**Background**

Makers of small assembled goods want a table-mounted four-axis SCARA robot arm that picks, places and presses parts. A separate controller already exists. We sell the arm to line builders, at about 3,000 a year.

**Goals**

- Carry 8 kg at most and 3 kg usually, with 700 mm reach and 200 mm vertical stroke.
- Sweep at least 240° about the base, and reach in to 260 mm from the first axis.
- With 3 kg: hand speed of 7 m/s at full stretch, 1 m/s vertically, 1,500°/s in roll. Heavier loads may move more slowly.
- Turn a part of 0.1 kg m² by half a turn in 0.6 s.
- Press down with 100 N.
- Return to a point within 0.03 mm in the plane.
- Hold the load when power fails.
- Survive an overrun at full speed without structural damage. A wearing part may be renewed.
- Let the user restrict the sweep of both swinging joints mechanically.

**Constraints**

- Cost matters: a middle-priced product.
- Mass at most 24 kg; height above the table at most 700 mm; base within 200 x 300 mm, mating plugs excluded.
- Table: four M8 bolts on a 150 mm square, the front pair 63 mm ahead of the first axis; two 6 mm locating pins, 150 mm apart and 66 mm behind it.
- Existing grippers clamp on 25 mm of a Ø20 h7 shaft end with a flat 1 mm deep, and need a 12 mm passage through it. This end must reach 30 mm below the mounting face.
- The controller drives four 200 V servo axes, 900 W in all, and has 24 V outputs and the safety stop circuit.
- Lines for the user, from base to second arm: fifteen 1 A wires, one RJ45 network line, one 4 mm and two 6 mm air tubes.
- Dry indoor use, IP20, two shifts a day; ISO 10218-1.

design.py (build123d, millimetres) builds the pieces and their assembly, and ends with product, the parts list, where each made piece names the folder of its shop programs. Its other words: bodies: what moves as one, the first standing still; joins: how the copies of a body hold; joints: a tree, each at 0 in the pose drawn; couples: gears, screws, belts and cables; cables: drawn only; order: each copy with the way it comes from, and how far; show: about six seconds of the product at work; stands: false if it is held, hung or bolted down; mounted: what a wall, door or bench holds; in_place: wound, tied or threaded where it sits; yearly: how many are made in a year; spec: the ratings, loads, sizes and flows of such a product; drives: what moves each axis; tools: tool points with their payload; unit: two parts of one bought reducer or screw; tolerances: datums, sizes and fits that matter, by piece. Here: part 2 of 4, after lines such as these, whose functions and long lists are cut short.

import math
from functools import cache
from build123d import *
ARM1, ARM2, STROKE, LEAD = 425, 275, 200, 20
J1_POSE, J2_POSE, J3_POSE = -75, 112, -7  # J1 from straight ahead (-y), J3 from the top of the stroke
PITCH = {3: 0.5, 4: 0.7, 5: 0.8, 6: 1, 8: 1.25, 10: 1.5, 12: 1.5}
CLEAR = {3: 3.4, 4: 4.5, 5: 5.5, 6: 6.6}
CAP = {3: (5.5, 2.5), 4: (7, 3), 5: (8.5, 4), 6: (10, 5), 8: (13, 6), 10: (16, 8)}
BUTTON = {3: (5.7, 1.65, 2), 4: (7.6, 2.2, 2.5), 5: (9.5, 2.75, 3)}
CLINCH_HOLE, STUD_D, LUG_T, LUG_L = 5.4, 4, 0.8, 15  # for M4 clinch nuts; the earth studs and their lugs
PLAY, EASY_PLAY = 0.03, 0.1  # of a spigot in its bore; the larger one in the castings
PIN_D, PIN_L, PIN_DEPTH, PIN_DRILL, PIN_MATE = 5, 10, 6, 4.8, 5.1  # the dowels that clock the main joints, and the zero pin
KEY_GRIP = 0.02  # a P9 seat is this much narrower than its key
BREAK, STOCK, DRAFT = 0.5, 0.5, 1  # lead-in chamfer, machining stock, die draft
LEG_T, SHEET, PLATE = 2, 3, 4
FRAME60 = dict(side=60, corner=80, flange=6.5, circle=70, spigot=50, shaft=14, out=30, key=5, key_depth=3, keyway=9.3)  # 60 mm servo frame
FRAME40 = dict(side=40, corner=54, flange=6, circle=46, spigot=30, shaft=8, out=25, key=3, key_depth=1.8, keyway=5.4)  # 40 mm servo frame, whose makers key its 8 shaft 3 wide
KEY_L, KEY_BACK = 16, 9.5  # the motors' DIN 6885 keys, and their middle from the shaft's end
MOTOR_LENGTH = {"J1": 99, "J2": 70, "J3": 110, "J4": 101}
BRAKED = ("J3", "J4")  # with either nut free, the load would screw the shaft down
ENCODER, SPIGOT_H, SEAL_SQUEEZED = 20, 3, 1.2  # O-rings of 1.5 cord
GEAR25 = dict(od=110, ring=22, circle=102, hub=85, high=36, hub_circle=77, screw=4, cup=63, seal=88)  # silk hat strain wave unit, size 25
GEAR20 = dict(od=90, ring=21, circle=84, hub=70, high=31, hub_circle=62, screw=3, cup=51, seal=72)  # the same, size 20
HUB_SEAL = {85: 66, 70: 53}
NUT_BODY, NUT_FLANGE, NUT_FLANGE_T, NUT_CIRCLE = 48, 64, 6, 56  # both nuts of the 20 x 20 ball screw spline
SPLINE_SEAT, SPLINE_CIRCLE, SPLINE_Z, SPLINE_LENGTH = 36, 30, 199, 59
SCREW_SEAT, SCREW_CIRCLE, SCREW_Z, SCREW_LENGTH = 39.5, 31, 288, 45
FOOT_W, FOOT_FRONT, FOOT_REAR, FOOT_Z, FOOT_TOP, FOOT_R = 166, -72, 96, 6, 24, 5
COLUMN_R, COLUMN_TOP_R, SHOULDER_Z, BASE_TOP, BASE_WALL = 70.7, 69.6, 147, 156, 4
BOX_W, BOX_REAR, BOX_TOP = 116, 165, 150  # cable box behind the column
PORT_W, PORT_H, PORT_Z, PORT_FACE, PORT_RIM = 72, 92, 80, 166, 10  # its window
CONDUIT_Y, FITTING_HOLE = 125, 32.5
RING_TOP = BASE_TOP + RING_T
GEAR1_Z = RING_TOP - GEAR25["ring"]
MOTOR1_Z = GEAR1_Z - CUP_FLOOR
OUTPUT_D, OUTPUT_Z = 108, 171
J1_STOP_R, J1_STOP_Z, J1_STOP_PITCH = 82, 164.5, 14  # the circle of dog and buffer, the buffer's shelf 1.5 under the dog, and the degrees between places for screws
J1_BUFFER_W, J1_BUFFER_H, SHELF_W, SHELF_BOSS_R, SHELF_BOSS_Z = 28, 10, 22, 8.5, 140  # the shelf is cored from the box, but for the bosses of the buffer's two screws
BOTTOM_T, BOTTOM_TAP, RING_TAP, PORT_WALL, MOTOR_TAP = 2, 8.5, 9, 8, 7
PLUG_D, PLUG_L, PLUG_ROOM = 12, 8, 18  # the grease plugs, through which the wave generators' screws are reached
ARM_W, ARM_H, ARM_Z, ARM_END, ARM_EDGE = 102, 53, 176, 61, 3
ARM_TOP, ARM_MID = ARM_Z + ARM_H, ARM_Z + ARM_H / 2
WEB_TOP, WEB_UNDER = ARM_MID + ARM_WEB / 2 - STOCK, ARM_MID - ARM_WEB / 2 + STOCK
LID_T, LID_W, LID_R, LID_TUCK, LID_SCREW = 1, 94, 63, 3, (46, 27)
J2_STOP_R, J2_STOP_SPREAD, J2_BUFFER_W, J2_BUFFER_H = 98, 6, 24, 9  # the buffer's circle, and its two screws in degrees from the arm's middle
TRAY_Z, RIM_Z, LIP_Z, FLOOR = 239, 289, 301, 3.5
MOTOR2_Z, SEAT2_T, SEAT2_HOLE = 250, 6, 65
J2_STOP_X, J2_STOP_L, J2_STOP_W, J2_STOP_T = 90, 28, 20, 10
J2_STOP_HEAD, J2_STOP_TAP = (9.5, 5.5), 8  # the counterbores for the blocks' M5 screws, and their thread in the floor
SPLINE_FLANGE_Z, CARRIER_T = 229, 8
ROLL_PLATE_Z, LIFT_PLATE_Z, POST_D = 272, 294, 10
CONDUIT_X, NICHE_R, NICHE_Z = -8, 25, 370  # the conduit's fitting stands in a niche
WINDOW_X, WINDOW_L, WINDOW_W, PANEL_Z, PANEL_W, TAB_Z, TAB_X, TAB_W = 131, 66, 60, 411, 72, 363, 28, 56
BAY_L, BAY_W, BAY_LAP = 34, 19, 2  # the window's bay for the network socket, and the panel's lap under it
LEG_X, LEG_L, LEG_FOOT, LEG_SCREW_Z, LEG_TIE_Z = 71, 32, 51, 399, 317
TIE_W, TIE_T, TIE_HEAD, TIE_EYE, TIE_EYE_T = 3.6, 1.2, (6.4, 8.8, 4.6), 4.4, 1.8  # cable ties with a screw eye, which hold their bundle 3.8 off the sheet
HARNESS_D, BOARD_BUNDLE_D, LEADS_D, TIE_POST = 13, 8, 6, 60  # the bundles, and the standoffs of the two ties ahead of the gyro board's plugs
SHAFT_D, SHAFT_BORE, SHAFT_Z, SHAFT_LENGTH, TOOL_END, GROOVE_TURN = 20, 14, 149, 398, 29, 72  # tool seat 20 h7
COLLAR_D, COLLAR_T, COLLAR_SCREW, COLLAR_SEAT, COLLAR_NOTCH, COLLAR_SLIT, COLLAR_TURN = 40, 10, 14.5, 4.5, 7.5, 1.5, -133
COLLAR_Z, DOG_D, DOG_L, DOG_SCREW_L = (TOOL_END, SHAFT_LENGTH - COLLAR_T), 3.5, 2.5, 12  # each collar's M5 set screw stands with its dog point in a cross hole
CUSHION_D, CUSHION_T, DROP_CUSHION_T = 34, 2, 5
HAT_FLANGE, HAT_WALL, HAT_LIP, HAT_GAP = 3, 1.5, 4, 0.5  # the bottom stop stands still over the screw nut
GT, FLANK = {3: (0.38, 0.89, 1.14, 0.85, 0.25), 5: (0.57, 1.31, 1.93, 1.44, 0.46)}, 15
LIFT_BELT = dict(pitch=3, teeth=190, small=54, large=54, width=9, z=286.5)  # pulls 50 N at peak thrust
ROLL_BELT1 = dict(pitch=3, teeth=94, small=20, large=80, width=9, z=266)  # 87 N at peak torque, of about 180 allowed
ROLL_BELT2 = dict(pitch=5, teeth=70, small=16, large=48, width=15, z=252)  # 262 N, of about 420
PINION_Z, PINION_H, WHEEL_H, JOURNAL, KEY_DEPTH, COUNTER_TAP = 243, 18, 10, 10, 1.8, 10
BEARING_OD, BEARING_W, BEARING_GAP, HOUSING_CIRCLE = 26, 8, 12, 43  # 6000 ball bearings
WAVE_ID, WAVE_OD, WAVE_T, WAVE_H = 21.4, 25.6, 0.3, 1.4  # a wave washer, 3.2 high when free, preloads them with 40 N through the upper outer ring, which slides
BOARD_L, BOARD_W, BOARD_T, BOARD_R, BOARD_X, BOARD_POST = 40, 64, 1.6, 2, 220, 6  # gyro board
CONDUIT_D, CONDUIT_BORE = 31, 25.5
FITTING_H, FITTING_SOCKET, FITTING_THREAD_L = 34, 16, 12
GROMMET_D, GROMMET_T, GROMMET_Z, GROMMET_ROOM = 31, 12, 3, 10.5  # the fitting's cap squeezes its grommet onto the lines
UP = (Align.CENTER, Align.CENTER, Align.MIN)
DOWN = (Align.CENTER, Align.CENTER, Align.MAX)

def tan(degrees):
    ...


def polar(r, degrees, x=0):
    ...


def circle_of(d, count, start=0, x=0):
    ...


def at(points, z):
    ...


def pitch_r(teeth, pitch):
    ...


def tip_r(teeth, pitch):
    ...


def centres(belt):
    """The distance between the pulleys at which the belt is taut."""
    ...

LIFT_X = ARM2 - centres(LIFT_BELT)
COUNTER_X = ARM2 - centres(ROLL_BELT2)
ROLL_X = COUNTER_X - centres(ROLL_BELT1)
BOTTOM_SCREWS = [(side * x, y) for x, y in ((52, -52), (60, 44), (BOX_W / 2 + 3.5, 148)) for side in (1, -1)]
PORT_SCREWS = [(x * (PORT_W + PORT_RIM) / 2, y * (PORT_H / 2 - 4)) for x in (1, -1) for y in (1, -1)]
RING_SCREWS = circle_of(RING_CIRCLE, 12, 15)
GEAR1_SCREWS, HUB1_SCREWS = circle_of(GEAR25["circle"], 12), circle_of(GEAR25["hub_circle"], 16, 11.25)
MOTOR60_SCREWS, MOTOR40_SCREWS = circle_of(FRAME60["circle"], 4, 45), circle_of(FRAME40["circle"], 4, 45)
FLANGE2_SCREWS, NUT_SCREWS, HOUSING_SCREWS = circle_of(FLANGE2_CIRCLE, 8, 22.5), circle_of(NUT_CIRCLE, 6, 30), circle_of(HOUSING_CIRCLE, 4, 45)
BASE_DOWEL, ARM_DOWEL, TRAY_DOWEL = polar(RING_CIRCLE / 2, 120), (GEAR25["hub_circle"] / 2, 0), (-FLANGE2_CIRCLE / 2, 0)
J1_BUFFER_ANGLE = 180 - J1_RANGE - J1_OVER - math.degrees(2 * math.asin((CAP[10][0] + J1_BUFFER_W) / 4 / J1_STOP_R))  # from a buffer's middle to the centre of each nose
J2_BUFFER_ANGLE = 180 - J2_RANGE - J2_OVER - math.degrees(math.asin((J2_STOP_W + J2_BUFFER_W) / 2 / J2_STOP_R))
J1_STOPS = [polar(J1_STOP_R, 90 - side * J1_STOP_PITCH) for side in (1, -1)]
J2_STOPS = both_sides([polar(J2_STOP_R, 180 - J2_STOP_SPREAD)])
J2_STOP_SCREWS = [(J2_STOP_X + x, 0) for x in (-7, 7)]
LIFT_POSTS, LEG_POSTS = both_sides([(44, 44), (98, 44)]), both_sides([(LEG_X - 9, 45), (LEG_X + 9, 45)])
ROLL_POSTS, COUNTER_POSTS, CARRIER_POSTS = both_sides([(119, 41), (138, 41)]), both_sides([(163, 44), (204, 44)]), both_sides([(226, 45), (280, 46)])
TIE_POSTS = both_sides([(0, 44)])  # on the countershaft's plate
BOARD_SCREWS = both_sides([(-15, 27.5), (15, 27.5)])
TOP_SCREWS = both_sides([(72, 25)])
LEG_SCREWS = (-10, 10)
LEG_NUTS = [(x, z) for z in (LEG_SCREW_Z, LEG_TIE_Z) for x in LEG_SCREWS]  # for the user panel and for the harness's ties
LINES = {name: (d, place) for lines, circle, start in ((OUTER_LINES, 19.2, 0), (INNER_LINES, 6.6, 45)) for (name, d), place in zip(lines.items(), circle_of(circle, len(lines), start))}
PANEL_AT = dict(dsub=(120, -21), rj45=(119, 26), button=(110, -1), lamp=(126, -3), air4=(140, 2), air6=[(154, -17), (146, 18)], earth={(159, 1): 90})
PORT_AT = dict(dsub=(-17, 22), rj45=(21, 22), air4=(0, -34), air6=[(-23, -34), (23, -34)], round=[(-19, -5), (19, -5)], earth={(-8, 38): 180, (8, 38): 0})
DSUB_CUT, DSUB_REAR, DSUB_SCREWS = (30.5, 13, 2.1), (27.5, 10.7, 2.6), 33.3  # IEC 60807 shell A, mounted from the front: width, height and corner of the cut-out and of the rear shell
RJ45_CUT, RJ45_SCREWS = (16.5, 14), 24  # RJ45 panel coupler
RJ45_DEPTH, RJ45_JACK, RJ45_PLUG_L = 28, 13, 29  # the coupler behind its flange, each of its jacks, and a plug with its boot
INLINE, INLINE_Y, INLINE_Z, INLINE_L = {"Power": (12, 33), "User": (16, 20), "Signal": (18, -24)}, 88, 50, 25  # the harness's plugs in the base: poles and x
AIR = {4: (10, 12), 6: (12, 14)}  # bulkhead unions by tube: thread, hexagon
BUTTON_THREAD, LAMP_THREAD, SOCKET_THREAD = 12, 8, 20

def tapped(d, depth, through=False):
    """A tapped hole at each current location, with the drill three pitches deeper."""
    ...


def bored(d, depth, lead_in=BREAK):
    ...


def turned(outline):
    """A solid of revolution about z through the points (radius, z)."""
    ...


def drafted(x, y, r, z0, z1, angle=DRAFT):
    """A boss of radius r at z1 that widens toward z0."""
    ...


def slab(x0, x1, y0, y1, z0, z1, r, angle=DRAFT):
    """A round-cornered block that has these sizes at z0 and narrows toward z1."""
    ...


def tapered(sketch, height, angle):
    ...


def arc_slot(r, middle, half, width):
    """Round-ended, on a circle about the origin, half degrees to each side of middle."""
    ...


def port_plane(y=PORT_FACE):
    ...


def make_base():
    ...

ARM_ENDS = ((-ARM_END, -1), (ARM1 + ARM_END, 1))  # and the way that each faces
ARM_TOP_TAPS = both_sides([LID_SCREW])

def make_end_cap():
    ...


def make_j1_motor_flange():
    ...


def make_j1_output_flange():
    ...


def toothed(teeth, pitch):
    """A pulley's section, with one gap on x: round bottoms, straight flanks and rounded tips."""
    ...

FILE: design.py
SPLINE_PULLEY_Z, SPLINE_PULLEY_H, SCREW_PULLEY_Z, SCREW_PULLEY_H, PULLEY_WEB, PULLEY_HOLE = 243.5, 18.5, 281, 11, 4, 22


def spline_pulley_bore():
    seat, high, pilot, c = SPLINE_PULLEY_H - PULLEY_WEB, SPLINE_PULLEY_H, SPLINE_SEAT / 2, BREAK
    return [(29, 0), (29, seat - 4), (pilot + c, seat - 4), (pilot, seat - 4 + c), (pilot, seat), (PULLEY_HOLE / 2, seat), (PULLEY_HOLE / 2, high)]


def screw_pulley_bore():
    seat, high, pilot, c = SCREW_Z - SCREW_PULLEY_Z, SCREW_PULLEY_H, SCREW_SEAT / 2, BREAK
    return [(pilot + c, high), (pilot, high - c), (pilot, seat), (PULLEY_HOLE / 2, seat), (PULLEY_HOLE / 2, 0)]


def nut_pulley(belt, high, bore, circle):
    """A slice of toothed pulley bar, bored for its nut."""
    with BuildPart() as pulley:
        extrude(toothed(belt["large"], belt["pitch"]), amount=high, dir=(0, 0, 1))
        add(turned([(0, bore[0][1]), *bore, (0, bore[-1][1])]), mode=Mode.SUBTRACT)
        with Locations(*at(circle_of(circle, 4), high)):
            Hole(CLEAR[4] / 2)
    return pulley.part


def make_spline_pulley():
    return nut_pulley(ROLL_BELT2, SPLINE_PULLEY_H, spline_pulley_bore(), SPLINE_CIRCLE)


def make_screw_pulley():
    return nut_pulley(LIFT_BELT, SCREW_PULLEY_H, screw_pulley_bore(), SCREW_CIRCLE)


WHEEL_Z, BEARING_Z, WHEEL_KEY, WHEEL_KEYWAY = PINION_Z + PINION_H, ROLL_PLATE_Z + PLATE, (3, 16), 6.4
BEARING_SPAN = 2 * BEARING_W + BEARING_GAP
COUNTER_Z, WHEEL_SEAT, COUNTER_COLLAR = PINION_Z + 0.5, JOURNAL - 0.01, 14  # both ends stand back by 0.5, so that the washers clamp pulleys and bearings against the collar
COUNTER_LENGTH, WHEEL_KEY_Z = BEARING_Z + BEARING_SPAN - 0.5 - COUNTER_Z, WHEEL_Z - COUNTER_Z


def counter_outline(stock=0):
    seat, journal, collar, c = WHEEL_SEAT / 2 + stock, JOURNAL / 2 + stock, COUNTER_COLLAR / 2, BREAK  # ground for the pulleys and the 6000 bearings
    z0, z1 = WHEEL_Z + WHEEL_H - COUNTER_Z, BEARING_Z - COUNTER_Z
    return [(0, 0), (seat - c - stock, 0), (seat, c + stock), (seat, z0), (collar, z0), (collar, z1), (journal, z1), (journal, COUNTER_LENGTH - c - stock), (journal - c - stock, COUNTER_LENGTH), (0, COUNTER_LENGTH)]


def key_seat(x, z, width, length):
    """The seat of a round-ended key, which starts at x and lies along z."""
    with BuildPart() as key:
        with BuildSketch(Plane.YZ.offset(x)):
            with Locations((0, z)):
                SlotOverall(length, width - KEY_GRIP, rotation=90)
        extrude(amount=width)
    return key.part


def make_countershaft():
    with BuildPart() as shaft:
        add(turned(counter_outline()))
        add(key_seat(JOURNAL / 2 - KEY_DEPTH, WHEEL_KEY_Z, *WHEEL_KEY), mode=Mode.SUBTRACT)
        with Locations((0, 0, COUNTER_LENGTH), Rot(180, 0, 0)):
            tapped(5, COUNTER_TAP)
    return shaft.part


def housing_outline():
    bore, deep, c = BEARING_OD / 2, BEARING_SPAN + WAVE_H, BREAK
    return [(bore + c, 0), (26, 0), (26, PLATE), (17, PLATE), (17, deep + 2 - c), (17 - c, deep + 2), (11, deep + 2), (11, deep), (bore, deep), (bore, c)]


def make_bearing_housing():
    with BuildPart() as housing:
        add(turned(housing_outline()))
        with Locations(*at(HOUSING_SCREWS, PLATE)):
            Hole(CLEAR[4] / 2, PLATE)
    return housing.part


def ring(inside, outside, high):
    with BuildPart() as piece:
        Cylinder(outside / 2, high, align=UP)
        Hole(inside / 2)
    return piece.part


INNER_SPACER = (10.2, 14, BEARING_GAP)
CUSHION, DROP_CUSHION = (SHAFT_D + 2, CUSHION_D, CUSHION_T), (SHAFT_D + 2, COLLAR_D, DROP_CUSHION_T)


def make_inner_spacer():
    return ring(*INNER_SPACER)


def buffer(outline, high, stops, d):
    """Urethane of 60 Shore D, stretched over the heads of two cap screws."""
    with BuildPart() as pad:
        add(tapered(outline, high, DRAFT))
        add([drafted(x, y, CAP[d][0] / 2 - 0.3, high, 0, 0.6) for x, y in stops], mode=Mode.SUBTRACT)
    return pad.part


def make_stop_buffer():
    return buffer(arc_slot(J1_STOP_R, 90, J1_BUFFER_ANGLE, J1_BUFFER_W), J1_BUFFER_H, J1_STOPS, 10)


def make_j2_buffer():
    return buffer(arc_slot(J2_STOP_R, 180, J2_BUFFER_ANGLE, J2_BUFFER_W), J2_BUFFER_H, J2_STOPS, 8)


def make_cushion():
    return ring(*CUSHION)


def make_drop_cushion():
    return ring(*DROP_CUSHION)


HAT_Z, HAT_TOP = LIP_Z + CARRIER_T + NUT_FLANGE_T, SCREW_Z + SCREW_LENGTH + HAT_GAP + HAT_LIP


def hat_outline():
    """Its skirt centres it on the flange of the screw nut's bearing."""
    pilot, bore, hole, high, c = (NUT_FLANGE + EASY_PLAY) / 2, SCREW_SEAT / 2 + HAT_GAP, DROP_CUSHION[0] / 2, HAT_TOP - HAT_Z, BREAK
    return [(pilot + c, -2), (pilot, c - 2), (pilot, 0), (bore + 1.5, 0), (bore, 1.5), (bore, high - HAT_LIP), (hole, high - HAT_LIP), (hole, high),
            (bore + HAT_WALL, high), (bore + HAT_WALL, HAT_FLANGE), (pilot + 2, HAT_FLANGE), (pilot + 2, -2)]


def make_stop_hat():
    with BuildPart() as hat:
        add(turned(hat_outline()))
        with Locations(*at(NUT_SCREWS, HAT_FLANGE)):
            bored(CLEAR[4], HAT_FLANGE, 0)
    return hat.part


def collar_outline():
    bore, r, c = (SHAFT_D + PLAY) / 2, COLLAR_D / 2, BREAK
    return [(bore + c, 0), (r - c, 0), (r, c), (r, COLLAR_T - c), (r - c, COLLAR_T), (bore + c, COLLAR_T), (bore, COLLAR_T - c), (bore, c)]


def make_stop_collar():
    r, mid = COLLAR_D / 2, COLLAR_T / 2
    with BuildPart() as collar:
        add(turned(collar_outline()))
        with Locations((r, 0, mid)):
            Box(2 * r, COLLAR_SLIT, COLLAR_T, mode=Mode.SUBTRACT)
        with Locations(Pos(COLLAR_SCREW, r, mid) * Rot(-90, 0, 0)):
            bored(COLLAR_NOTCH, r - COLLAR_SEAT, 0)
            Box(r, COLLAR_NOTCH, r - COLLAR_SEAT, align=(Align.MIN, Align.CENTER, Align.MAX), mode=Mode.SUBTRACT)
            bored(CLEAR[4], r, 0)
            tapped(4, 2 * r, through=True)
        with Locations(Pos(0, r, mid) * Rot(-90, 0, 0)):
            tapped(5, r, through=True)
    return collar.part


# ---- flat pieces. A sketch is what the laser cuts; tapped and bored holes follow
def rounded(points, r):
    """An outline that is alike on both sides of x, from the corners of one side."""
    with BuildSketch() as outline:
        Polygon(*[(x, -y) for x, y in points], *points[::-1], align=None)
        fillet(outline.vertices(), r)
    return outline.sketch


def slots(points, travel=4):
    with Locations(*points):
        SlotCenterToCenter(travel, CLEAR[4], mode=Mode.SUBTRACT)


def holes(points, d):
    with Locations(*points):
        Circle(d / 2, mode=Mode.SUBTRACT)


def plate(sketch, thick, taps=()):
    with BuildPart() as piece:
        extrude(sketch, amount=thick, dir=(0, 0, 1))
        for d, points in taps:
            with Locations(*at(points, thick)):
                tapped(d, thick, through=True)
    return piece.part


def shifted(points, x, y=0):
    return [(u + x, v + y) for u, v in points]


def bottom_plate_sketch():
    with BuildSketch() as sheet:
        add(rounded([(-69, 58), (-46, 58), (-34, 70), (52, 70), (65, 57), (130, 57), (140, 67), (156, 67), (BOX_REAR - 1, 55)], 5), rotation=90)
        holes(BOTTOM_SCREWS, CLEAR[4])
    return sheet.sketch


def make_bottom_plate():
    return plate(bottom_plate_sketch(), BOTTOM_T)


def d_shape(width, height, r):
    """A D-sub's outline, with flanks at 10 degrees; width is taken over its corners."""
    with BuildSketch() as outline:
        Trapezoid(width + 2 * r * (1 / tan(40) - 1), height, 80)
        fillet(outline.vertices(), r)
    return outline.sketch


def socket_cutouts(place):
    add(Pos(*place["dsub"]) * d_shape(*DSUB_CUT), mode=Mode.SUBTRACT)
    with Locations(place["rj45"]):
        RectangleRounded(*RJ45_CUT, 1, mode=Mode.SUBTRACT)
    holes([place["air4"]], AIR[4][0] + 0.3)
    holes(place["air6"], AIR[6][0] + 0.3)
    holes(place["earth"], STUD_D)


def socket_screws(place, name):
    half = {"dsub": DSUB_SCREWS, "rj45": RJ45_SCREWS}[name] / 2
    return shifted([(-half, 0), (half, 0)], *place[name])


def socket_taps(place):
    return socket_screws(place, "dsub") + socket_screws(place, "rj45")


def connector_plate_sketch():
    with BuildSketch() as sheet:
        RectangleRounded(PORT_W + 2 * PORT_RIM, PORT_H + 2 * PORT_RIM - 2, 4)
        holes(PORT_SCREWS, CLEAR[4])
        holes(PORT_AT["round"], SOCKET_THREAD + 0.3)
        socket_cutouts(PORT_AT)
    return sheet.sketch


def make_connector_plate():
    return plate(connector_plate_sketch(), SHEET, [(3, socket_taps(PORT_AT))])


def access_cover_sketch():
    with BuildSketch() as sheet:
        Circle(LID_R)
        with Locations((-(ARM_END + LID_TUCK) / 2, 0)):
            Rectangle(ARM_END + LID_TUCK, 2 * LID_R)
        RectangleRounded(2 * (ARM_END + LID_TUCK), LID_W, 4, mode=Mode.INTERSECT)
        holes(ARM_TOP_TAPS, CLEAR[4])
    return sheet.sketch


def make_access_cover():
    return plate(access_cover_sketch(), LID_T)


def j2_stop_sketch():
    return rounded([(J2_STOP_X - J2_STOP_L / 2, J2_STOP_W / 2), (J2_STOP_X + J2_STOP_L / 2, J2_STOP_W / 2)], 2)


def make_j2_stop():
    with BuildPart() as block:
        add(plate(j2_stop_sketch(), J2_STOP_T))
        with Locations(*(Pos(x, y) * Rot(180, 0, 0) for x, y in J2_STOP_SCREWS)):  # screwed on from below, with sunk heads
            bored(CLEAR[5], J2_STOP_T, 0)
            bored(*J2_STOP_HEAD, 0)
    return block.part


def lift_plate_sketch():
    with BuildSketch() as sheet:
        add(rounded([(-31, 31), (-36, 37), (-36, 51), (-18, 51), (-18, 31.5), (18, 31.5), (18, 51), (36, 51), (36, 37), (31, 31)], 2.5))
        holes([(0, 0)], FRAME60["spigot"] + 0.3)
        slots(shifted(LIFT_POSTS, -LIFT_X))
    return sheet.sketch


def make_lift_motor_plate():
    return plate(lift_plate_sketch(), PLATE, [(4, MOTOR60_SCREWS)])


ROLL_PLATE_TAPS = HOUSING_SCREWS + TIE_POSTS


def roll_plate_sketch():
    with BuildSketch() as sheet:
        add(rounded([(-29, 51), (29, 51)], 3))
        holes([(0, 0)], 22)
        slots(shifted(COUNTER_POSTS, -COUNTER_X))
    return sheet.sketch


def make_counter_plate():
    return plate(roll_plate_sketch(), PLATE, [(4, ROLL_PLATE_TAPS)])


def roll_motor_plate_sketch():
    with BuildSketch() as sheet:
        add(rounded([(-23, 23), (-15, 31), (-15, 47.5), (23, 47.5)], 3))
        holes([(0, 0)], FRAME40["spigot"] + 0.3)
        slots(shifted(ROLL_POSTS, -ROLL_X), 6)  # longer, since the motor also follows the countershaft
    return sheet.sketch


def make_roll_motor_plate():
    return plate(roll_motor_plate_sketch(), PLATE, [(4, MOTOR40_SCREWS)])


CARRIER_FLOAT = 5.5  # holes for M4: the carrier centres itself on the shaft, and is tightened after a full stroke
CARRIER_HOLES, CARRIER_BOARD = shifted(CARRIER_POSTS, -ARM2), shifted(BOARD_SCREWS, BOARD_X - ARM2)


def carrier_sketch():
    with BuildSketch() as sheet:
        add(rounded([(-39, 20), (-76, 20), (-76, 33), (-56, 52), (11, 52), (37, 20)], 5))
        holes([(0, 0)], NUT_BODY - 2)
    return sheet.sketch


def make_nut_carrier():
    with BuildPart() as carrier:
        add(plate(carrier_sketch(), CARRIER_T, [(4, NUT_SCREWS), (3, CARRIER_BOARD)]))
        with Locations((0, 0, CARRIER_T)):
            bored(NUT_BODY, CARRIER_T)
        with Locations(*CARRIER_HOLES):
            Hole(CARRIER_FLOAT / 2)
    return carrier.part


def make_gyro_board():
    with BuildSketch() as board:
        RectangleRounded(BOARD_L, BOARD_W, BOARD_R)
        holes(BOARD_SCREWS, 3.2)
    return plate(board.sketch, BOARD_T)


# ---- bent pieces: radius inside = thickness
PANEL_FRONT, FLANGE_L, FLANGE_Z, TAB_END, LEG_TOP = 168, 52, 391, 23, 406
PANEL_FLAT = PANEL_W / 2 - SHEET  # where the side flanges begin to bend


def panel_top_sketch():
    rear, x0, x1, half = TAB_X + 2 * SHEET, LEG_X - FLANGE_L / 2, LEG_X + FLANGE_L / 2, PANEL_FLAT
    side = [(rear, TAB_W / 2), (x0 - 5, TAB_W / 2), (x0, half), (x1, half), (x1 + 3, half - 0.5), (PANEL_FRONT - 9, half - 0.5), (PANEL_FRONT, half - 10)]
    with BuildSketch() as sheet:
        Polygon(*[(x, -y) for x, y in side], *side[::-1], align=None)
        with Locations(PANEL_AT["rj45"]):
            RectangleRounded(BAY_L + 2 * BAY_LAP, BAY_W + 2 * BAY_LAP, 3)
        socket_cutouts(PANEL_AT)
        holes([PANEL_AT["button"]], BUTTON_THREAD + 0.3)
        holes([PANEL_AT["lamp"]], LAMP_THREAD + 0.3)
        holes(TOP_SCREWS, CLINCH_HOLE)
    return sheet.sketch


def panel_tab_sketch():
    """The shelf that carries the conduit's fitting."""
    with BuildSketch() as sheet:
        with BuildLine():
            Polyline((CONDUIT_X, TAB_END), (TAB_X - 12, TAB_W / 2), (TAB_X - SHEET, TAB_W / 2), (TAB_X - SHEET, -TAB_W / 2), (TAB_X - 12, -TAB_W / 2), (CONDUIT_X, -TAB_END))
            ThreePointArc((CONDUIT_X, -TAB_END), (CONDUIT_X - TAB_END, 0), (CONDUIT_X, TAB_END))
        make_face()
        holes([(CONDUIT_X, 0)], FITTING_HOLE)
    return sheet.sketch


def bent(plane, points, width, thick=SHEET):
    """A strip whose middle runs through the points, bent at each corner."""
    with BuildPart() as strip:
        with BuildSketch(plane):
            with BuildLine():
                FilletPolyline(*points, radius=1.5 * thick)
            trace(line_width=thick)
        extrude(amount=width / 2, both=True)
    return strip.part


def make_user_panel():
    top, shelf, riser, run = PANEL_Z + SHEET / 2, TAB_Z + SHEET / 2, TAB_X + SHEET / 2, 2 * SHEET
    with BuildPart() as panel:
        add(Pos(0, 0, PANEL_Z) * plate(panel_top_sketch(), SHEET, [(3, socket_taps(PANEL_AT))]))
        add(Pos(0, 0, TAB_Z) * plate(panel_tab_sketch(), SHEET))
        add(bent(Plane.XZ, [(riser - run, shelf), (riser, shelf), (riser, top), (riser + run, top)], TAB_W))
        for side in (1, -1):
            y = side * (PANEL_W + SHEET) / 2
            add(bent(Plane.YZ.offset(LEG_X), [(y - side * run, top), (y, top), (y, FLANGE_Z)], FLANGE_L))
        with Locations(*(Pos(LEG_X + x, 0, LEG_SCREW_Z) * Rot(90, 0, 0) for x in LEG_SCREWS)):
            Hole(CLEAR[4] / 2)
    return panel.part


def make_panel_leg():
    y = PANEL_W / 2 - LEG_T / 2
    with BuildPart() as leg:
        add(bent(Plane.YZ, [(LEG_FOOT, LEG_T / 2), (y, LEG_T / 2), (y, LEG_TOP - LIFT_PLATE_Z)], LEG_L, LEG_T))
        with Locations(*[(x - LEG_X, y, 0) for x, y in LEG_POSTS if y > 0]):
            Hole(CLEAR[4] / 2)
        with Locations(*(Pos(x, 0, z - LIFT_PLATE_Z) * Rot(90, 0, 0) for x, z in LEG_NUTS)):
            Hole(CLINCH_HOLE / 2)
    return leg.part


# ---- bought pieces
def socket(key, top, depth):
    with BuildPart() as hexagon:
        with BuildSketch(Plane.XY.offset(top)):
            RegularPolygon(key / 2, 6, major_radius=False)
        extrude(amount=-depth)
    return hexagon.part


@cache
def cap_screw(d, length):
    head, key = CAP[d]
    with BuildPart() as screw:
        add(turned([(0, -length), (0.38 * d, -length), (d / 2, 0.12 * d - length), (d / 2, 0), (head / 2, 0), (head / 2, 0.9 * d), (0.45 * head, d), (0, d)]))
        add(socket(key, d, 0.55 * d), mode=Mode.SUBTRACT)
    return screw.part


@cache
def button_screw(d, length):
    head, high, key = BUTTON[d]
    with BuildPart() as screw:
        add(turned([(0, -length), (0.38 * d, -length), (d / 2, 0.12 * d - length), (d / 2, 0), (head / 2, 0), (head / 2, 0.15 * high), (0.42 * head, 0.55 * high), (0.22 * head, high), (0, high)]))
        add(socket(key, high, 0.6 * high), mode=Mode.SUBTRACT)
    return screw.part


def set_screw(d, length):
    with BuildPart() as screw:
        add(turned([(0, -length), (0.38 * d, -length), (d / 2, 0.12 * d - length), (d / 2, 0), (0, 0)]))
        add(socket(d / 2, 0, d / 2 - 0.05), mode=Mode.SUBTRACT)
    return screw.part


def make_dog_screw():
    """ISO 4028, M5."""
    r, length = 2.5, DOG_SCREW_L
    with BuildPart() as screw:
        add(turned([(0, -length), (DOG_D / 2, -length), (DOG_D / 2, DOG_L - length), (r - 0.4, DOG_L - length), (r, DOG_L + 0.4 - length), (r, 0), (0, 0)]))
        add(socket(r, 0, 3), mode=Mode.SUBTRACT)
    return screw.part


def hex_nut(d, flats, high):
    with BuildPart() as nut:
        add(socket(flats, high, high))
        Hole(d / 2)
    return nut.part


def make_clinch_nut():
    return turned([(2, -0.9), (CLINCH_HOLE / 2, -0.9), (CLINCH_HOLE / 2, 0), (3.95, 0), (3.95, 2), (2, 2)])


def make_earth_stud():
    return turned([(0, 0), (STUD_D / 2, 0), (STUD_D / 2, 11.5), (1.55, 12), (0, 12)])

def make_earth_lug():
    with BuildPart() as lug:
        with BuildSketch():
            Circle(4)
            Rectangle(LUG_L - 5, 4, align=(Align.MIN, Align.CENTER))
            holes([(0, 0)], 4.3)
        extrude(amount=LUG_T)
        with Locations(Pos(LUG_L, 0, 2.3) * Rot(0, 90, 0)):
            Cylinder(2.2, 8, align=DOWN)
            bored(2.6, 7, 0)
    return lug.part


def make_dowel():
    r, c = PIN_D / 2, BREAK
    return turned([(0, 0), (r - c, 0), (r, c), (r, PIN_L - c), (r - c, PIN_L), (0, PIN_L)])


def hex_standoff(d, flats, length, depth):
    stud, pitch = 2 * d, PITCH[d]
    with BuildPart() as post:
        Cylinder(0.59 * flats, length, align=UP)
        chamfer(post.edges().filter_by(GeomType.CIRCLE), 0.08 * flats)
        with BuildSketch():
            RegularPolygon(flats / 2, 6, major_radius=False, rotation=30)
        extrude(amount=length, mode=Mode.INTERSECT)
        with Locations((0, 0, length)):
            tapped(d, depth, through=True)
        Cylinder(d / 2 - 0.65 * pitch, 1.5 * pitch, align=DOWN)
        with Locations((0, 0, -1.5 * pitch)):
            Cylinder(d / 2, stud - 1.5 * pitch, align=DOWN)
        chamfer(post.edges().group_by(Axis.Z)[0], 0.6 * pitch)
    return post.part


def tie_centre(bundle):
    """From a tie's eye to the middle of its bundle: off the seat, and along it."""
    return (bundle + TIE_T + TIE_HEAD[0]) / 2, 0, bundle / 2 + TIE_HEAD[2] + TIE_EYE


def cable_tie(bundle):
    """Closed round a bundle that runs along y, with its tail cut off. The back of its eye lies at the origin and faces -x."""
    r, (x, _, z) = bundle / 2, tie_centre(bundle)
    with BuildPart() as tie:
        with Locations((TIE_HEAD[0] / 2, 0, TIE_EYE)):
            Box(*TIE_HEAD, align=UP)
        fillet(tie.edges().filter_by(Axis.Z), 1)
        with BuildSketch(Plane.XZ):  # the strap
            with Locations((x, z)):
                Circle(r + TIE_T)
                Rectangle(r + TIE_T, r + TIE_T, align=Align.MAX)
                Circle(r, mode=Mode.SUBTRACT)
                Rectangle(r, r, align=Align.MAX, mode=Mode.SUBTRACT)
        extrude(amount=TIE_W / 2, both=True)
        with BuildSketch(Plane.YZ):  # the eye
            Circle(TIE_EYE - 0.1)
            Rectangle(1.4 * TIE_EYE, TIE_EYE + 1, align=(Align.CENTER, Align.MIN))
            holes([(0, 0)], TIE_EYE)
        extrude(amount=TIE_EYE_T)
    return tie.part


def bearing_rings():
    """Of a 6000; the outer one is drawn with its balls, which run in the inner one's groove."""
    bore, part, r, mid = JOURNAL / 2, 7.55, BEARING_OD / 2, BEARING_W / 2
    inner, outer = ([(x, 0), (x, mid - 1), (x - 0.6, mid), (x, mid + 1), (x, BEARING_W)] for x in (part, part + 0.05))
    return turned([(bore, BEARING_W), (bore, 0), *inner]), turned([(r, BEARING_W), (r, 0), *outer])


def make_wave_washer():
    def wave(d):
        rise = (WAVE_H - WAVE_T) / 2
        return Edge.make_spline([(*polar(d / 2, a), rise + polar(rise, 3 * a)[0]) for a in range(0, 360, 10)], periodic=True)

    with BuildPart() as washer:
        extrude(Face.make_surface_from_curves(wave(WAVE_ID), wave(WAVE_OD)), amount=WAVE_T, dir=(0, 0, 1))
    return washer.part


def parallel_key(width, length, edge):
    """DIN 6885 A, lying along x on the floor of its seat."""
    with BuildPart() as key:
        with BuildSketch():
            SlotOverall(length, width)
        extrude(amount=width)
        chamfer(key.edges().filter_by(Plane.XY), edge)
    return key.part


def make_screw_plug():
    with BuildPart() as plug:
        add(turned([(0, -PLUG_L), (PLUG_D / 2, -PLUG_L), (PLUG_D / 2, 0), (8.5, 0), (8.5, 3), (0, 3)]))
        add(socket(6, 3, 5), mode=Mode.SUBTRACT)
    return plug.part


def o_ring(bore):
    with BuildPart() as seal:
        Torus(bore / 2 + 0.75, 0.75)
    return seal.part


def servo_outline(frame, z0, z1, relieved=True):
    with BuildPart() as block:
        with BuildSketch(Plane.XY.offset(z0)):
            Rectangle(frame["side"], frame["side"])
            Circle(frame["corner"] / 2, mode=Mode.INTERSECT)
            if relieved:  # channels for the screws' heads and the key
                with PolarLocations(frame["circle"] / 2 + 6, 4, 45):
                    SlotCenterToCenter(12, 8.4, mode=Mode.SUBTRACT)
            else:
                holes(circle_of(frame["circle"], 4, 45), CLEAR[4])
        extrude(amount=z1 - z0)
    return block.part


def outlet(axis, kind):
    """The middle of a servo's plug, in the motor's coordinates."""
    frame, length = SERVO[axis], MOTOR_LENGTH[axis]
    x, y = frame["side"] / 2 + 3.5, frame["side"] / 8
    return {"power": (x, y, ENCODER + 8 - length), "encoder": (x, -y, ENCODER / 2 - length), "brake": (x - 1.5, -2 * y, ENCODER + 22 - length)}[kind]


SERVO = {"J1": FRAME60, "J2": FRAME60, "J3": FRAME60, "J4": FRAME40}


def servo_case(axis):
    frame, back = SERVO[axis], ENCODER - MOTOR_LENGTH[axis]
    with BuildPart() as case:
        add([servo_outline(frame, -frame["flange"], 0, False), servo_outline(frame, back, -frame["flange"])])
        Cylinder((frame["spigot"] - PLAY) / 2, SPIGOT_H, align=UP)
        with Locations(outlet(axis, "power")):
            Box(7, 11, 12)
        if axis in BRAKED:
            with Locations(outlet(axis, "brake")):
                Box(4, 8, 8)
        with Locations((0, 0, -10)):
            Cylinder(frame["side"] * 0.26 + 0.4, -back - 18, align=DOWN, mode=Mode.SUBTRACT)
        Hole(frame["shaft"] / 2 + 0.05)
    return case.part


def servo_encoder(axis):
    frame, length = SERVO[axis], MOTOR_LENGTH[axis]
    with BuildPart() as cap:
        add(servo_outline(frame, -length, ENCODER - length))
        with Locations(outlet(axis, "encoder")):
            Box(7, 11, 12)
        with Locations((0, 0, ENCODER - length)):
            bored(frame["side"] * 0.6, ENCODER - 8, 0)
    return cap.part


def servo_rotor(axis):
    frame, back = SERVO[axis], ENCODER - MOTOR_LENGTH[axis]
    r, magnet, out = frame["shaft"] / 2, frame["side"] * 0.26, frame["out"]
    with BuildPart() as rotor:  # shaft, magnets and the encoder's disc
        add(turned([(0, back - 8), (magnet, back - 8), (magnet, back - 7), (r, back - 7), (r, back + 8.2), (magnet, back + 8.2), (magnet, -10.2), (r, -10.2), (r, out - BREAK), (r - BREAK, out), (0, out)]))
        add(key_seat(r - frame["key_depth"], out - KEY_BACK, frame["key"], KEY_L), mode=Mode.SUBTRACT)
        if frame is FRAME60:
            with Locations((0, 0, out)):
                tapped(5, 10, through=True)
    return rotor.part


def motor_key(axis):
    """Where a servo's key lies, in the motor's coordinates."""
    frame = SERVO[axis]
    return Pos(frame["shaft"] / 2 - frame["key_depth"], 0, frame["out"] - KEY_BACK) * Rot(0, 90, 0)


def flexspline(gear):
    cup, seal, r, top = gear["cup"] / 2, gear["seal"] / 2, gear["od"] / 2 - PLAY / 2, gear["high"] - 1
    with BuildPart() as hat:
        add(turned([(cup - 0.9, 0.8), (seal - 1.5, 0.8), (seal - 1.5, 0), (seal - 0.25, 0), (seal - 0.25, SEAL_SQUEEZED), (seal + 1.75, SEAL_SQUEEZED), (seal + 1.75, 0), (r - 1, 0), (r, 1), (r, 3),
                    (seal - 0.5, 3), (seal - 0.5, 1.8), (cup, 1.8), (cup, top), (cup - 0.9, top)]))
        with Locations(*circle_of(gear["circle"], 12)):
            Hole(CLEAR[gear["screw"]] / 2)
    return hat.part


def reducer_bearing(gear):
    """The outer ring of the unit's crossed roller bearing."""
    bore, r, mid = gear["hub"] / 2 + 0.05, gear["od"] / 2 - PLAY / 2, gear["ring"] / 2 + 1.5
    with BuildPart() as race:
        add(turned([(bore, 3), (r, 3), (r, gear["ring"]), (bore, gear["ring"]), (bore, mid + 3), (bore + 3, mid), (bore, mid - 3)]))
        with Locations(*circle_of(gear["circle"], 12)):
            Hole(CLEAR[gear["screw"]] / 2)
    return race.part


def circular_spline(gear):
    """With the bearing's inner ring and rollers."""
    r, teeth, seal, top, mid = (gear["hub"] - PLAY) / 2, gear["cup"] / 2 + 0.05, HUB_SEAL[gear["hub"]] / 2, gear["high"], gear["ring"] / 2 + 1.5
    with BuildPart() as hub:
        add(turned([(teeth + 2, 3.5), (r, 3.5), (r, mid - 2.95), (r + 2.95, mid), (r, mid + 2.95), (r, top - 1), (r - 1, top), (seal + 1.75, top), (seal + 1.75, top - SEAL_SQUEEZED), (seal - 0.25, top - SEAL_SQUEEZED),
                    (seal - 0.25, top), (teeth, top), (teeth, top - 12), (teeth + 2, top - 14)]))
        with Locations(*at(circle_of(gear["hub_circle"], 16, 11.25), top)):
            tapped(gear["screw"], 10, through=True)
    return hub.part


def wave_generator(gear, shaft_end, way):
    """The motor's shaft comes in along way and ends against a web."""
    r, top = gear["cup"] / 2 - 0.95, gear["high"] - 1.5
    low = min(shaft_end - 4, 1) if way > 0 else shaft_end - 4
    with BuildPart() as cam:
        add(turned([(2.75, low), (13, low), (13, top - 10), (r, top - 10), (r, top), (2.75, top)]))
        with Locations(Pos(0, 0, shaft_end) * Rot(0 if way > 0 else 180, 0, 0)):
            bored(FRAME60["shaft"] + 0.01, 30, 0)
            with Locations((4.65, 0, 0)):
                Box(9.3, 5.02, 30, align=DOWN, mode=Mode.SUBTRACT)
            with Locations((0, 0, 4)):
                Cylinder(8, 30, align=UP, mode=Mode.SUBTRACT)
    return cam.part


def make_shaft():
    """Hollow, with a right-handed ball groove and three spline grooves. All run out at the top end, over which the nuts go on."""
    r, first = SHAFT_D / 2, TOOL_END + COLLAR_T + 7
    path = Edge.make_helix(LEAD, LEAD, r + 0.3)
    groove = Solid.sweep(Face(Wire.make_circle(1.2, Plane(path @ 0, z_dir=path % 0))), Wire([path]), is_frenet=True)
    with BuildPart() as turn:
        with Locations(Rot(0, 0, 90)):
            Cylinder(r, LEAD, align=UP)
        add([Pos(0, 0, LEAD * (k - 0.5)) * groove for k in (0, 1)], mode=Mode.SUBTRACT)
    with BuildPart() as shaft:
        add(turned([(0, 0), (r - BREAK, 0), (r, BREAK), (r, first), (0, first)]))
        add([Pos(0, 0, z) * Rot(0, 0, GROOVE_TURN) * turn.part for z in range(first, SHAFT_LENGTH, LEAD)])
        add(turned([(0, SHAFT_LENGTH), (r - BREAK, SHAFT_LENGTH), (r + 1, SHAFT_LENGTH - 1 - BREAK), (r + 1, SHAFT_LENGTH + LEAD), (0, SHAFT_LENGTH + LEAD)]), mode=Mode.SUBTRACT)
        Hole(SHAFT_BORE / 2)
        with Locations(*at(circle_of(SHAFT_D + 1, 3, 30), first - 3)):
            Cylinder(1.1, SHAFT_LENGTH, align=UP, mode=Mode.SUBTRACT)
        with Locations(*(Rot(0, 0, COLLAR_TURN) * Pos(0, r, z + COLLAR_T / 2) * Rot(-90, 0, 0) for z in COLLAR_Z)):
            bored(DOG_D + 0.1, r, 0)
        with Locations((r, 0, 15)):  # flat and conical seat for the tool
            Box(2, SHAFT_D, 10, mode=Mode.SUBTRACT)
        with Locations(Pos(0, -r, 15) * Rot(90, 0, 0)):
            Cone(0, 1.6, 1.6, align=DOWN, mode=Mode.SUBTRACT)
    return shaft.part


NUT_RING = {"spline": (207, SPLINE_FLANGE_Z), "screw": (SCREW_Z + 7, LIP_Z + CARRIER_T)}  # the support bearing's lower end, and its flange


def nut_bearing(name):
    low, seat = NUT_RING[name]
    bore, r, top = 20.55, (NUT_BODY - PLAY) / 2, NUT_FLANGE_T
    with BuildPart() as race:
        add(turned([(bore, low - seat), (r - 1, low - seat), (r, low - seat + 1), (r, 0), (NUT_FLANGE / 2, 0), (NUT_FLANGE / 2, top), (bore, top), (bore, 2), (bore + 1.5, 0.5), (bore + 1.5, -8.5), (bore, -10)]))
        with Locations(*NUT_SCREWS):
            Hole(CLEAR[4] / 2)
    return race.part


def ball_nut(name):
    """The turning part, with its origin under the support bearing's flange."""
    low, seat = NUT_RING[name]
    z0, length, d, circle = (SPLINE_Z, SPLINE_LENGTH, SPLINE_SEAT, SPLINE_CIRCLE) if name == "spline" else (SCREW_Z, SCREW_LENGTH, SCREW_SEAT, SCREW_CIRCLE)
    z0, z1, r, bore, race = z0 - seat, z0 + length - seat, (d - PLAY) / 2, SHAFT_D / 2 + 0.03, 20.5
    with BuildPart() as nut:
        add(turned([(bore, z0), (r - 1, z0), (r, z0 + 1), (r, low - seat), (race, low - seat), (race, -9.95), (race + 1.5, -8.45), (race + 1.5, 0.45), (race, 1.95), (race, NUT_FLANGE_T), (r, NUT_FLANGE_T), (r, z1 - 1), (r - 1, z1), (bore, z1)]))
        with Locations(*(Pos(x, y, z1) if name == "spline" else Pos(x, y, z0) * Rot(180, 0, 0) for x, y in circle_of(circle, 4))):
            tapped(4, 10, through=True)
    return nut.part


PULLEY_HUB, PULLEY_FLANGE, PULLEY_FACE = 7.5, 1.2, 10.3
PULLEY_MID = PULLEY_HUB + PULLEY_FLANGE + PULLEY_FACE / 2
LIFT_HUB, ROLL_HUB = 28, 18


def motor_pulley(teeth, frame, hub, screws):
    """Keyed; screws are the angles of its set screws from the key."""
    r, bore, z0, z1 = tip_r(teeth, 3), frame["shaft"], PULLEY_HUB + PULLEY_FLANGE, PULLEY_HUB + PULLEY_FLANGE + PULLEY_FACE
    with BuildPart() as pulley:
        add(turned([(bore / 2, 0), (hub / 2, 0), (hub / 2, PULLEY_HUB), (r + 2, PULLEY_HUB), (r + 2, z0), (r - 1.5, z0), (r - 1.5, z1), (r + 2, z1), (r + 2, z1 + PULLEY_FLANGE), (bore / 2, z1 + PULLEY_FLANGE)]))
        extrude(Pos(0, 0, z0) * toothed(teeth, 3), amount=PULLEY_FACE, dir=(0, 0, 1))
        Hole(bore / 2)
        Box(frame["keyway"], frame["key"] + KEY_GRIP, 60, align=(Align.MIN, Align.CENTER, Align.CENTER), mode=Mode.SUBTRACT)
        with Locations(*(Rot(0, 0, angle) * Pos(hub / 2, 0, PULLEY_HUB / 2) * Rot(0, 90, 0) for angle in screws)):
            tapped(4, hub / 2, through=True)
    return pulley.part


def counter_pulley(teeth, pitch, high, flange=0):
    """Plain bore and keyway; with flange, between two flanges of that thickness."""
    with BuildPart() as pulley:
        extrude(toothed(teeth, pitch), amount=high, dir=(0, 0, 1))
        if flange:
            with Locations((0, 0, 0), (0, 0, high - flange)):
                Cylinder(tip_r(teeth, pitch) + 3, flange, align=UP)
        Hole(JOURNAL / 2)
        with Locations((WHEEL_KEYWAY / 2, 0, 0)):
            Box(WHEEL_KEYWAY, WHEEL_KEY[0], high, align=UP, mode=Mode.SUBTRACT)
    return pulley.part


def toothed_belt(belt):
    """Round the small pulley at the origin and the large one along x."""
    pitch, c = belt["pitch"], centres(belt)
    land, back, depth, bottom, tip = GT[pitch]
    r1, r2 = pitch_r(belt["small"], pitch), pitch_r(belt["large"], pitch)
    a = math.asin((r2 - r1) / c)
    wrap, run, whole = r2 * (math.pi / 2 + a), c * math.cos(a), pitch * belt["teeth"]

    def point(s, out):  # s along the pitch line from the large pulley's far side
        s = (s + whole / 2) % whole - whole / 2
        u, side = abs(s), math.copysign(1, s)
        if u < wrap:
            x, y = c + (r2 + out) * math.cos(u / r2), (r2 + out) * math.sin(u / r2)
        elif u < wrap + run:
            x, y = c - (r2 + out) * math.sin(a) - (u - wrap) * math.cos(a), (r2 + out) * math.cos(a) - (u - wrap) * math.sin(a)
        else:
            t = math.pi - (whole / 2 - u) / r1
            x, y = (r1 + out) * math.cos(t), (r1 + out) * math.sin(t)
        return x, side * y, -belt["width"] / 2

    flank = [(0.42 * bottom, depth - 0.12 * bottom), (0.95 * bottom, depth - 0.75 * bottom), (1.07 * bottom, 0.5 * tip), (1.1 * bottom + 0.75 * tip, 0)]  # the tooth fills the gap, up to its root fillets
    tooth = [(-u, -land - h) for u, h in flank[::-1]] + [(u, -land - h) for u, h in flank]
    inside = Wire.make_polygon([point(k * pitch + u, out) for k in range(belt["teeth"]) for u, out in tooth])
    p = [point(s, back) for s in (-wrap, 0, wrap, wrap + run, whole / 2, -wrap - run)]
    outside = Wire([Edge.make_three_point_arc(*p[:3]), Edge.make_line(p[2], p[3]), Edge.make_three_point_arc(*p[3:]), Edge.make_line(p[5], p[0])])
    with BuildPart() as loop:
        extrude(Face(outside, [inside]), amount=belt["width"], dir=(0, 0, 1))
    return loop.part


def make_conduit_fitting():
    r, seat, z = CONDUIT_BORE / 2, GROMMET_D / 2, GROMMET_Z
    return turned([(r, -FITTING_THREAD_L), (16, -FITTING_THREAD_L), (16, 0), (20, 0), (20, z + 1), (18, z + 1), (18, z + GROMMET_ROOM), (seat, z + GROMMET_ROOM), (seat, z), (r, z)])


def make_fitting_cap():
    r, grip, z = CONDUIT_BORE / 2, CONDUIT_D / 2 + 0.1, GROMMET_Z
    with BuildPart() as cap:
        add(turned([(r, z + GROMMET_ROOM), (18, z + GROMMET_ROOM), (18, z + 1), (20, z + 1), (20, FITTING_H - 2), (18.5, FITTING_H), (grip, FITTING_H), (grip, FITTING_SOCKET), (r, FITTING_SOCKET)]))
        with Locations((0, 0, FITTING_SOCKET)):
            with PolarLocations(20.6, 12):
                Cylinder(1.5, FITTING_H, align=UP, mode=Mode.SUBTRACT)
    return cap.part


def make_grommet():
    with BuildPart() as grommet:
        with BuildSketch():
            Circle(GROMMET_D / 2)
            for d, place in LINES.values():
                holes([place], d)
        extrude(amount=GROMMET_T)
    return grommet.part


def inline_plug(poles):
    """Plug and receptacle, mated; two rows at 3 mm pitch."""
    width = 1.5 * poles + 1
    with BuildPart() as pair:
        Box(8, width, 17, align=UP)
        Box(7, width - 1, INLINE_L, align=UP)
        with Locations((4, 0, 12)):  # latch
            Box(3, 4, 12, align=UP)
    return pair.part


def air_union(tube):
    thread, flats = AIR[tube]
    with BuildPart() as union:
        add(turned([(0, -17), (thread / 2 - 0.8, -17), (thread / 2 - 0.8, -11), (thread / 2, -11), (thread / 2, 0), (flats / 2 - 0.6, 0), (flats / 2 - 0.6, 12), (0, 12)]))
        add(socket(flats, 9, 9))
        Hole(tube / 2)
        add(air_collar(tube), mode=Mode.SUBTRACT)
    return union.part


def air_collar(tube):
    r = tube / 2
    return turned([(r, 8), (r + 1.8, 8), (r + 1.8, 9.5), (r + 1, 9.5), (r + 1, 13), (r + 2.5, 13), (r + 2.5, 14.5), (r, 14.5)])


def make_dsub():
    with BuildPart() as plug:
        with BuildSketch():
            RectangleRounded(39.1, 12.5, 1)
            holes([(-DSUB_SCREWS / 2, 0), (DSUB_SCREWS / 2, 0)], 3.2)
        extrude(amount=1)
        extrude(d_shape(24.7, 7.9, 2), amount=7, dir=(0, 0, 1))
        extrude(d_shape(*DSUB_REAR), amount=5, dir=(0, 0, -1))
        Box(22, 6, 12, align=DOWN)  # the contacts' tails
        with Locations(*[(2.74 * (k - 3.5), -1.4, 7) for k in range(8)], *[(2.74 * (k - 3), 1.4, 7) for k in range(7)]):
            Hole(0.55, 4)
    return plug.part


def make_jack_post():
    with BuildPart() as post:
        add(socket(4.8, 6, 6))
        Cylinder(1.5, 5, align=DOWN)
        with Locations((0, 0, 6)):
            Hole(1.2, 4)
    return post.part


def make_rj45():
    with BuildPart() as jack:
        with BuildSketch():
            RectangleRounded(30, 17, 2)
            holes([(-RJ45_SCREWS / 2, 0), (RJ45_SCREWS / 2, 0)], 3.2)
        extrude(amount=2)
        Box(RJ45_CUT[0] - 1.2, RJ45_CUT[1] - 1.2, RJ45_DEPTH, align=DOWN)
        with Locations(Pos(0, 0, 2), Pos(0, 0, -RJ45_DEPTH) * Rot(0, 180, 0)):  # a jack at each end, with the ledge for a plug's latch
            Box(11.8, 7, RJ45_JACK, align=DOWN, mode=Mode.SUBTRACT)
            with Locations((0, 4, 0)):
                Box(6.2, 2, RJ45_JACK, align=DOWN, mode=Mode.SUBTRACT)
            with Locations((0, 5, -2)):
                Box(6.2, 1.4, RJ45_JACK - 2, align=DOWN, mode=Mode.SUBTRACT)
    return jack.part


def make_rj45_plug():
    """Its nose is at the origin."""
    with BuildPart() as plug:
        Box(11.7, 6.9, RJ45_PLUG_L - 8, align=DOWN)
        add(slab(-5.5, 5.5, -3.4, 3.4, 8 - RJ45_PLUG_L, -RJ45_PLUG_L, 3, 2))
        with BuildSketch(Plane.YZ):  # latch
            Polygon((3, -0.5), (4.3, -1), (5.5, 2.1 - RJ45_JACK), (4.9, 2.1 - RJ45_JACK), (4.9, -RJ45_JACK - 5), (4.3, -RJ45_JACK - 5), (4.3, 2.1 - RJ45_JACK), (3.7, -2), (3, -2), align=None)
        extrude(amount=3, both=True)
    return plug.part


def make_button():
    r = BUTTON_THREAD / 2
    return turned([(0, -17), (r - 1, -17), (r - 1, -11), (r, -11), (r, 0), (r + 1, 0), (r + 1, 1), (r, 1.6), (r - 1.5, 1.6), (r - 1.5, 4), (0, 4)])


def make_lamp():
    r = LAMP_THREAD / 2
    return turned([(0, -16), (r - 1, -16), (r - 1, -11), (r, -11), (r, 0), (r + 0.8, 0), (r + 0.8, 2), (r - 0.5, 4), (r - 2, 5), (0, 5.3)])


def round_socket(pins):
    r = SOCKET_THREAD / 2
    with BuildPart() as plug:
        add(turned([(0, -17), (r - 1.5, -17), (r - 1.5, -10), (r, -10), (r, 0), (13, 0), (13, 3), (11.5, 3), (11.5, 18), (10, 18), (10, 7), (0, 7)]))
        with Locations(*at(circle_of(14, pins), 7)):
            Cylinder(0.6, 8, align=UP)
        with Locations((10, 0, 7)):  # keyed
            Box(2, 2, 11, align=UP)
    return plug.part


# ---- where the links and units stand
LINK1 = Rot(0, 0, J1_POSE - 90)
ELBOW = LINK1 * Pos(ARM1, 0, 0)
LINK2 = ELBOW * Rot(0, 0, J2_POSE)
QUILL, COUNTER = LINK2 * Pos(ARM2, 0, 0), LINK2 * Pos(COUNTER_X, 0, 0)
LIFT, ROLL = LINK2 * Pos(LIFT_X, 0, 0), LINK2 * Pos(ROLL_X, 0, 0)
WORLD, OVER, HALF_TURN = Pos(0, 0, 0), Rot(180, 0, 0), Rot(0, 0, 180)
GEAR2_TOP, MOTOR3_Z, MOTOR4_Z = WEB_TOP + GEAR20["high"], LIFT_PLATE_Z + PLATE, ROLL_PLATE_Z + PLATE
MOTOR = {"J1": Pos(0, 0, MOTOR1_Z) * Rot(0, 0, 90), "J2": LINK2 * Pos(0, 0, MOTOR2_Z) * HALF_TURN * OVER, "J3": LIFT * Pos(0, 0, MOTOR3_Z) * HALF_TURN * OVER, "J4": ROLL * Pos(0, 0, MOTOR4_Z) * OVER}
SHAFT_END1, SHAFT_END2 = MOTOR1_Z + FRAME60["out"], MOTOR2_Z - FRAME60["out"]
LIFT_PULLEY, ROLL_PULLEY = LIFT * Pos(0, 0, LIFT_BELT["z"] - PULLEY_MID) * HALF_TURN, ROLL * Pos(0, 0, ROLL_BELT1["z"] - PULLEY_MID)
COUNTER_ENDS = [Pos(0, 0, BEARING_Z + BEARING_SPAN), Pos(0, 0, PINION_Z) * OVER]
PORT, PANEL = port_plane(PORT_FACE + SHEET).location, LINK2 * Pos(0, 0, PANEL_Z + SHEET)
FITTINGS = [Pos(0, CONDUIT_Y, BOX_TOP), LINK2 * Pos(CONDUIT_X, 0, TAB_Z + SHEET)]
CONDUIT_TURN = math.degrees(math.atan2(FITTINGS[1].position.Y - CONDUIT_Y, FITTINGS[1].position.X))
# The arch turns the bundle over. It lies untwisted with J1 and J2 at zero, and twists 254 degrees either way at the ends of their ranges: 275 a metre.
TWIST = 2 * CONDUIT_TURN - J1_POSE - J2_POSE + 180
GROMMETS = [FITTINGS[0] * Pos(0, 0, GROMMET_Z + GROMMET_T) * Rot(0, 0, -90) * Rot(0, 180, 0), FITTINGS[1] * Pos(0, 0, GROMMET_Z)]
CAPS = [LINK1 * Plane((x, 0, ARM_MID), x_dir=(0, -1, 0), z_dir=(out, 0, 0)).location for x, out in ARM_ENDS]
LIDS = [LINK1 * Pos(0, 0, ARM_TOP), ELBOW * Pos(0, 0, ARM_Z) * Rot(0, 180, 0)]
LEGS = [LINK2 * Pos(LEG_X, 0, LIFT_PLATE_Z) * Rot(0, 0, turn) for turn in (0, 180)]
COLLARS = [QUILL * Pos(0, 0, SHAFT_Z + z) * Rot(0, 0, COLLAR_TURN) for z in COLLAR_Z]
BOARD = LINK2 * Pos(BOARD_X, 0, LIP_Z + CARRIER_T + BOARD_POST)
BOARD_PLUGS = dict(harness=(-9, -17), lift_brake=(-12, 3), roll_brake=(-4, 13), button=(-12, 11), lamp=(-12, 19))  # on the gyro board
FACES = [(PORT, PORT_AT), (PANEL, PANEL_AT)]
STUDS = [frame * Pos(*point) * Rot(0, 0, lug) * OVER for frame, place in FACES for point, lug in place["earth"].items()]  # for the supply's earth, and for both ends of the harness's
ROLL_SCREWS = [ROLL_PULLEY * Rot(0, 0, angle) * Pos(r + 4, 0, PULLEY_HUB / 2) * Rot(0, 90, 0) for angle, r in ((0, FRAME40["shaft"] / 2 - FRAME40["key_depth"] + FRAME40["key"]), (90, FRAME40["shaft"] / 2))]  # on key and shaft
# the eyes of the cable ties, on the left and on the right: two on each leg, and one on each standoff
LEG_TIES = {side: [LINK2 * Pos(LEG_X + x, side * PANEL_W / 2, LEG_TIE_Z) * Rot(0, 0, side * 90) for x in LEG_SCREWS] for side in (1, -1)}
POST_TIES = {side: COUNTER * Plane((x, y, BEARING_Z + TIE_POST), x_dir=(0, 0, 1), z_dir=(0, -side, 0)).location for side, (x, y) in zip((1, -1), TIE_POSTS)}


def on(frame, points, z, turn=WORLD):
    return [frame * Pos(x, y, z) * turn for x, y in points]


def on_faces(name, z=0, turn=WORLD):
    """At that socket of the connector plate, then of the user panel."""
    return [p for frame, place in FACES for p in on(frame, place[name] if name == "air6" else [place[name]], z, turn)]


def xyz(frame, x=0, y=0, z=0):
    return [round(v, 2) for v in (frame * Pos(x, y, z)).position]


def way(frame, x, y, z):
    return [round(v, 4) for v in ((frame * Pos(x, y, z)).position - frame.position).normalized()]


def copies(name, count=1, first=1):
    return [f"{name}-{k}" for k in range(first, first + count)]


if __name__ == "__main__":
    key, washer, collar, cushion = parallel_key(FRAME60["key"], KEY_L, 0.3), ring(4.3, 9, 0.8), make_stop_collar(), make_cushion()
    end_cap, lid, leg, fitting, clinch, dowel = make_end_cap(), make_access_cover(), make_panel_leg(), make_conduit_fitting(), make_clinch_nut(), make_dowel()
    union4, union6, collar4, collar6, dsub, rj45, jack_post, standoff = air_union(4), air_union(6), air_collar(4), air_collar(6), make_dsub(), make_rj45(), make_jack_post(), hex_standoff(3, 5.5, BOARD_POST, 4.5)
    nut32, nut20, nut12, nut10, collar_set = hex_nut(32, 36, 4), hex_nut(SOCKET_THREAD, 24, 3), hex_nut(12, 14, 2.5), hex_nut(10, 12, 2.5), make_dog_screw()
    inner_ring, outer_ring = bearing_rings()
    harness_tie, tie_post = cable_tie(HARNESS_D), hex_standoff(4, 7, TIE_POST, 8)
    assembly = Compound(children=[
        Location() * make_base(),  # Base-1
        Pos(0, 0, FOOT_Z - BOTTOM_T) * make_bottom_plate(),  # Bottom plate-1
        *[p * button_screw(4, 8) for p in on(WORLD, BOTTOM_SCREWS, FOOT_Z - BOTTOM_T, OVER)],  # Bottom plate screw
        PORT * Pos(0, 0, -SHEET) * make_connector_plate(),  # Connector plate-1
        *[p * button_screw(4, 8) for p in on(PORT, PORT_SCREWS, 0)],  # Connector plate screw
        PORT * Pos(*PORT_AT["round"][0]) * round_socket(18),  # Power socket-1
        PORT * Pos(*PORT_AT["round"][1]) * round_socket(24),  # Signal socket-1
        *[p * nut20 for p in on(PORT, PORT_AT["round"], -SHEET, OVER)],  # Socket nut
        Pos(INLINE["Power"][1], INLINE_Y, INLINE_Z) * inline_plug(INLINE["Power"][0]),  # Power inline plug-1
        Pos(INLINE["User"][1], INLINE_Y, INLINE_Z) * inline_plug(INLINE["User"][0]),  # User inline plug-1
        Pos(INLINE["Signal"][1], INLINE_Y, INLINE_Z) * inline_plug(INLINE["Signal"][0]),  # Signal inline plug-1
        *[frame * Pos(*place, z - PIN_DEPTH) * dowel for frame, place, z in ((WORLD, BASE_DOWEL, BASE_TOP), (LINK1, ARM_DOWEL, WEB_UNDER), (LINK2, TRAY_DOWEL, MOTOR2_Z))],  # Clocking dowel
        Pos(0, 0, MOTOR1_Z) * make_j1_motor_flange(),  # J1 motor flange-1
        *[p * cap_screw(4, 12) for p in on(WORLD, RING_SCREWS, RING_TOP - 4.5)],  # J1 flange screw, thread lock
        MOTOR["J1"] * servo_case("J1"),  # J1 motor-1
        MOTOR["J1"] * servo_encoder("J1"),  # J1 encoder-1
        MOTOR["J1"] * servo_rotor("J1"),  # J1 rotor-1
        *[p * cap_screw(4, 12) for p in on(MOTOR["J1"], MOTOR60_SCREWS, -FRAME60["flange"], OVER)],  # J1 motor screw
        *[MOTOR[axis] * motor_key(axis) * key for axis in ("J1", "J2", "J3")],  # Motor key
        Pos(0, 0, GEAR1_Z) * flexspline(GEAR25),  # J1 flexspline-1
        Pos(0, 0, GEAR1_Z) * reducer_bearing(GEAR25),  # J1 crossed roller ring-1
        LINK1 * Pos(0, 0, GEAR1_Z) * circular_spline(GEAR25),  # J1 circular spline-1
        Pos(0, 0, GEAR1_Z) * Rot(0, 0, 90) * wave_generator(GEAR25, SHAFT_END1 - GEAR1_Z, 1),  # J1 wave generator-1
        *[p * cap_screw(5, 12) for p in (Pos(0, 0, SHAFT_END1 + 4), ELBOW * Pos(0, 0, SHAFT_END2 - 4) * OVER)],  # Wave generator screw, thread lock
        Pos(0, 0, GEAR1_Z + SEAL_SQUEEZED / 2) * o_ring(GEAR25["seal"]),  # J1 lower O-ring-1
        Pos(0, 0, GEAR1_Z + GEAR25["high"] - SEAL_SQUEEZED / 2) * o_ring(HUB_SEAL[GEAR25["hub"]]),  # J1 upper O-ring-1
        *[p * cap_screw(4, 30) for p in on(WORLD, GEAR1_SCREWS, RING_TOP)],  # J1 ring screw, thread lock
        *[p * cap_screw(10, 20) for p in on(WORLD, J1_STOPS, J1_STOP_Z)],  # J1 stop screw
        Pos(0, 0, J1_STOP_Z) * make_stop_buffer(),  # Stop buffer-1
        LINK1 * Pos(0, 0, OUTPUT_Z) * make_j1_output_flange(),  # J1 output flange-1
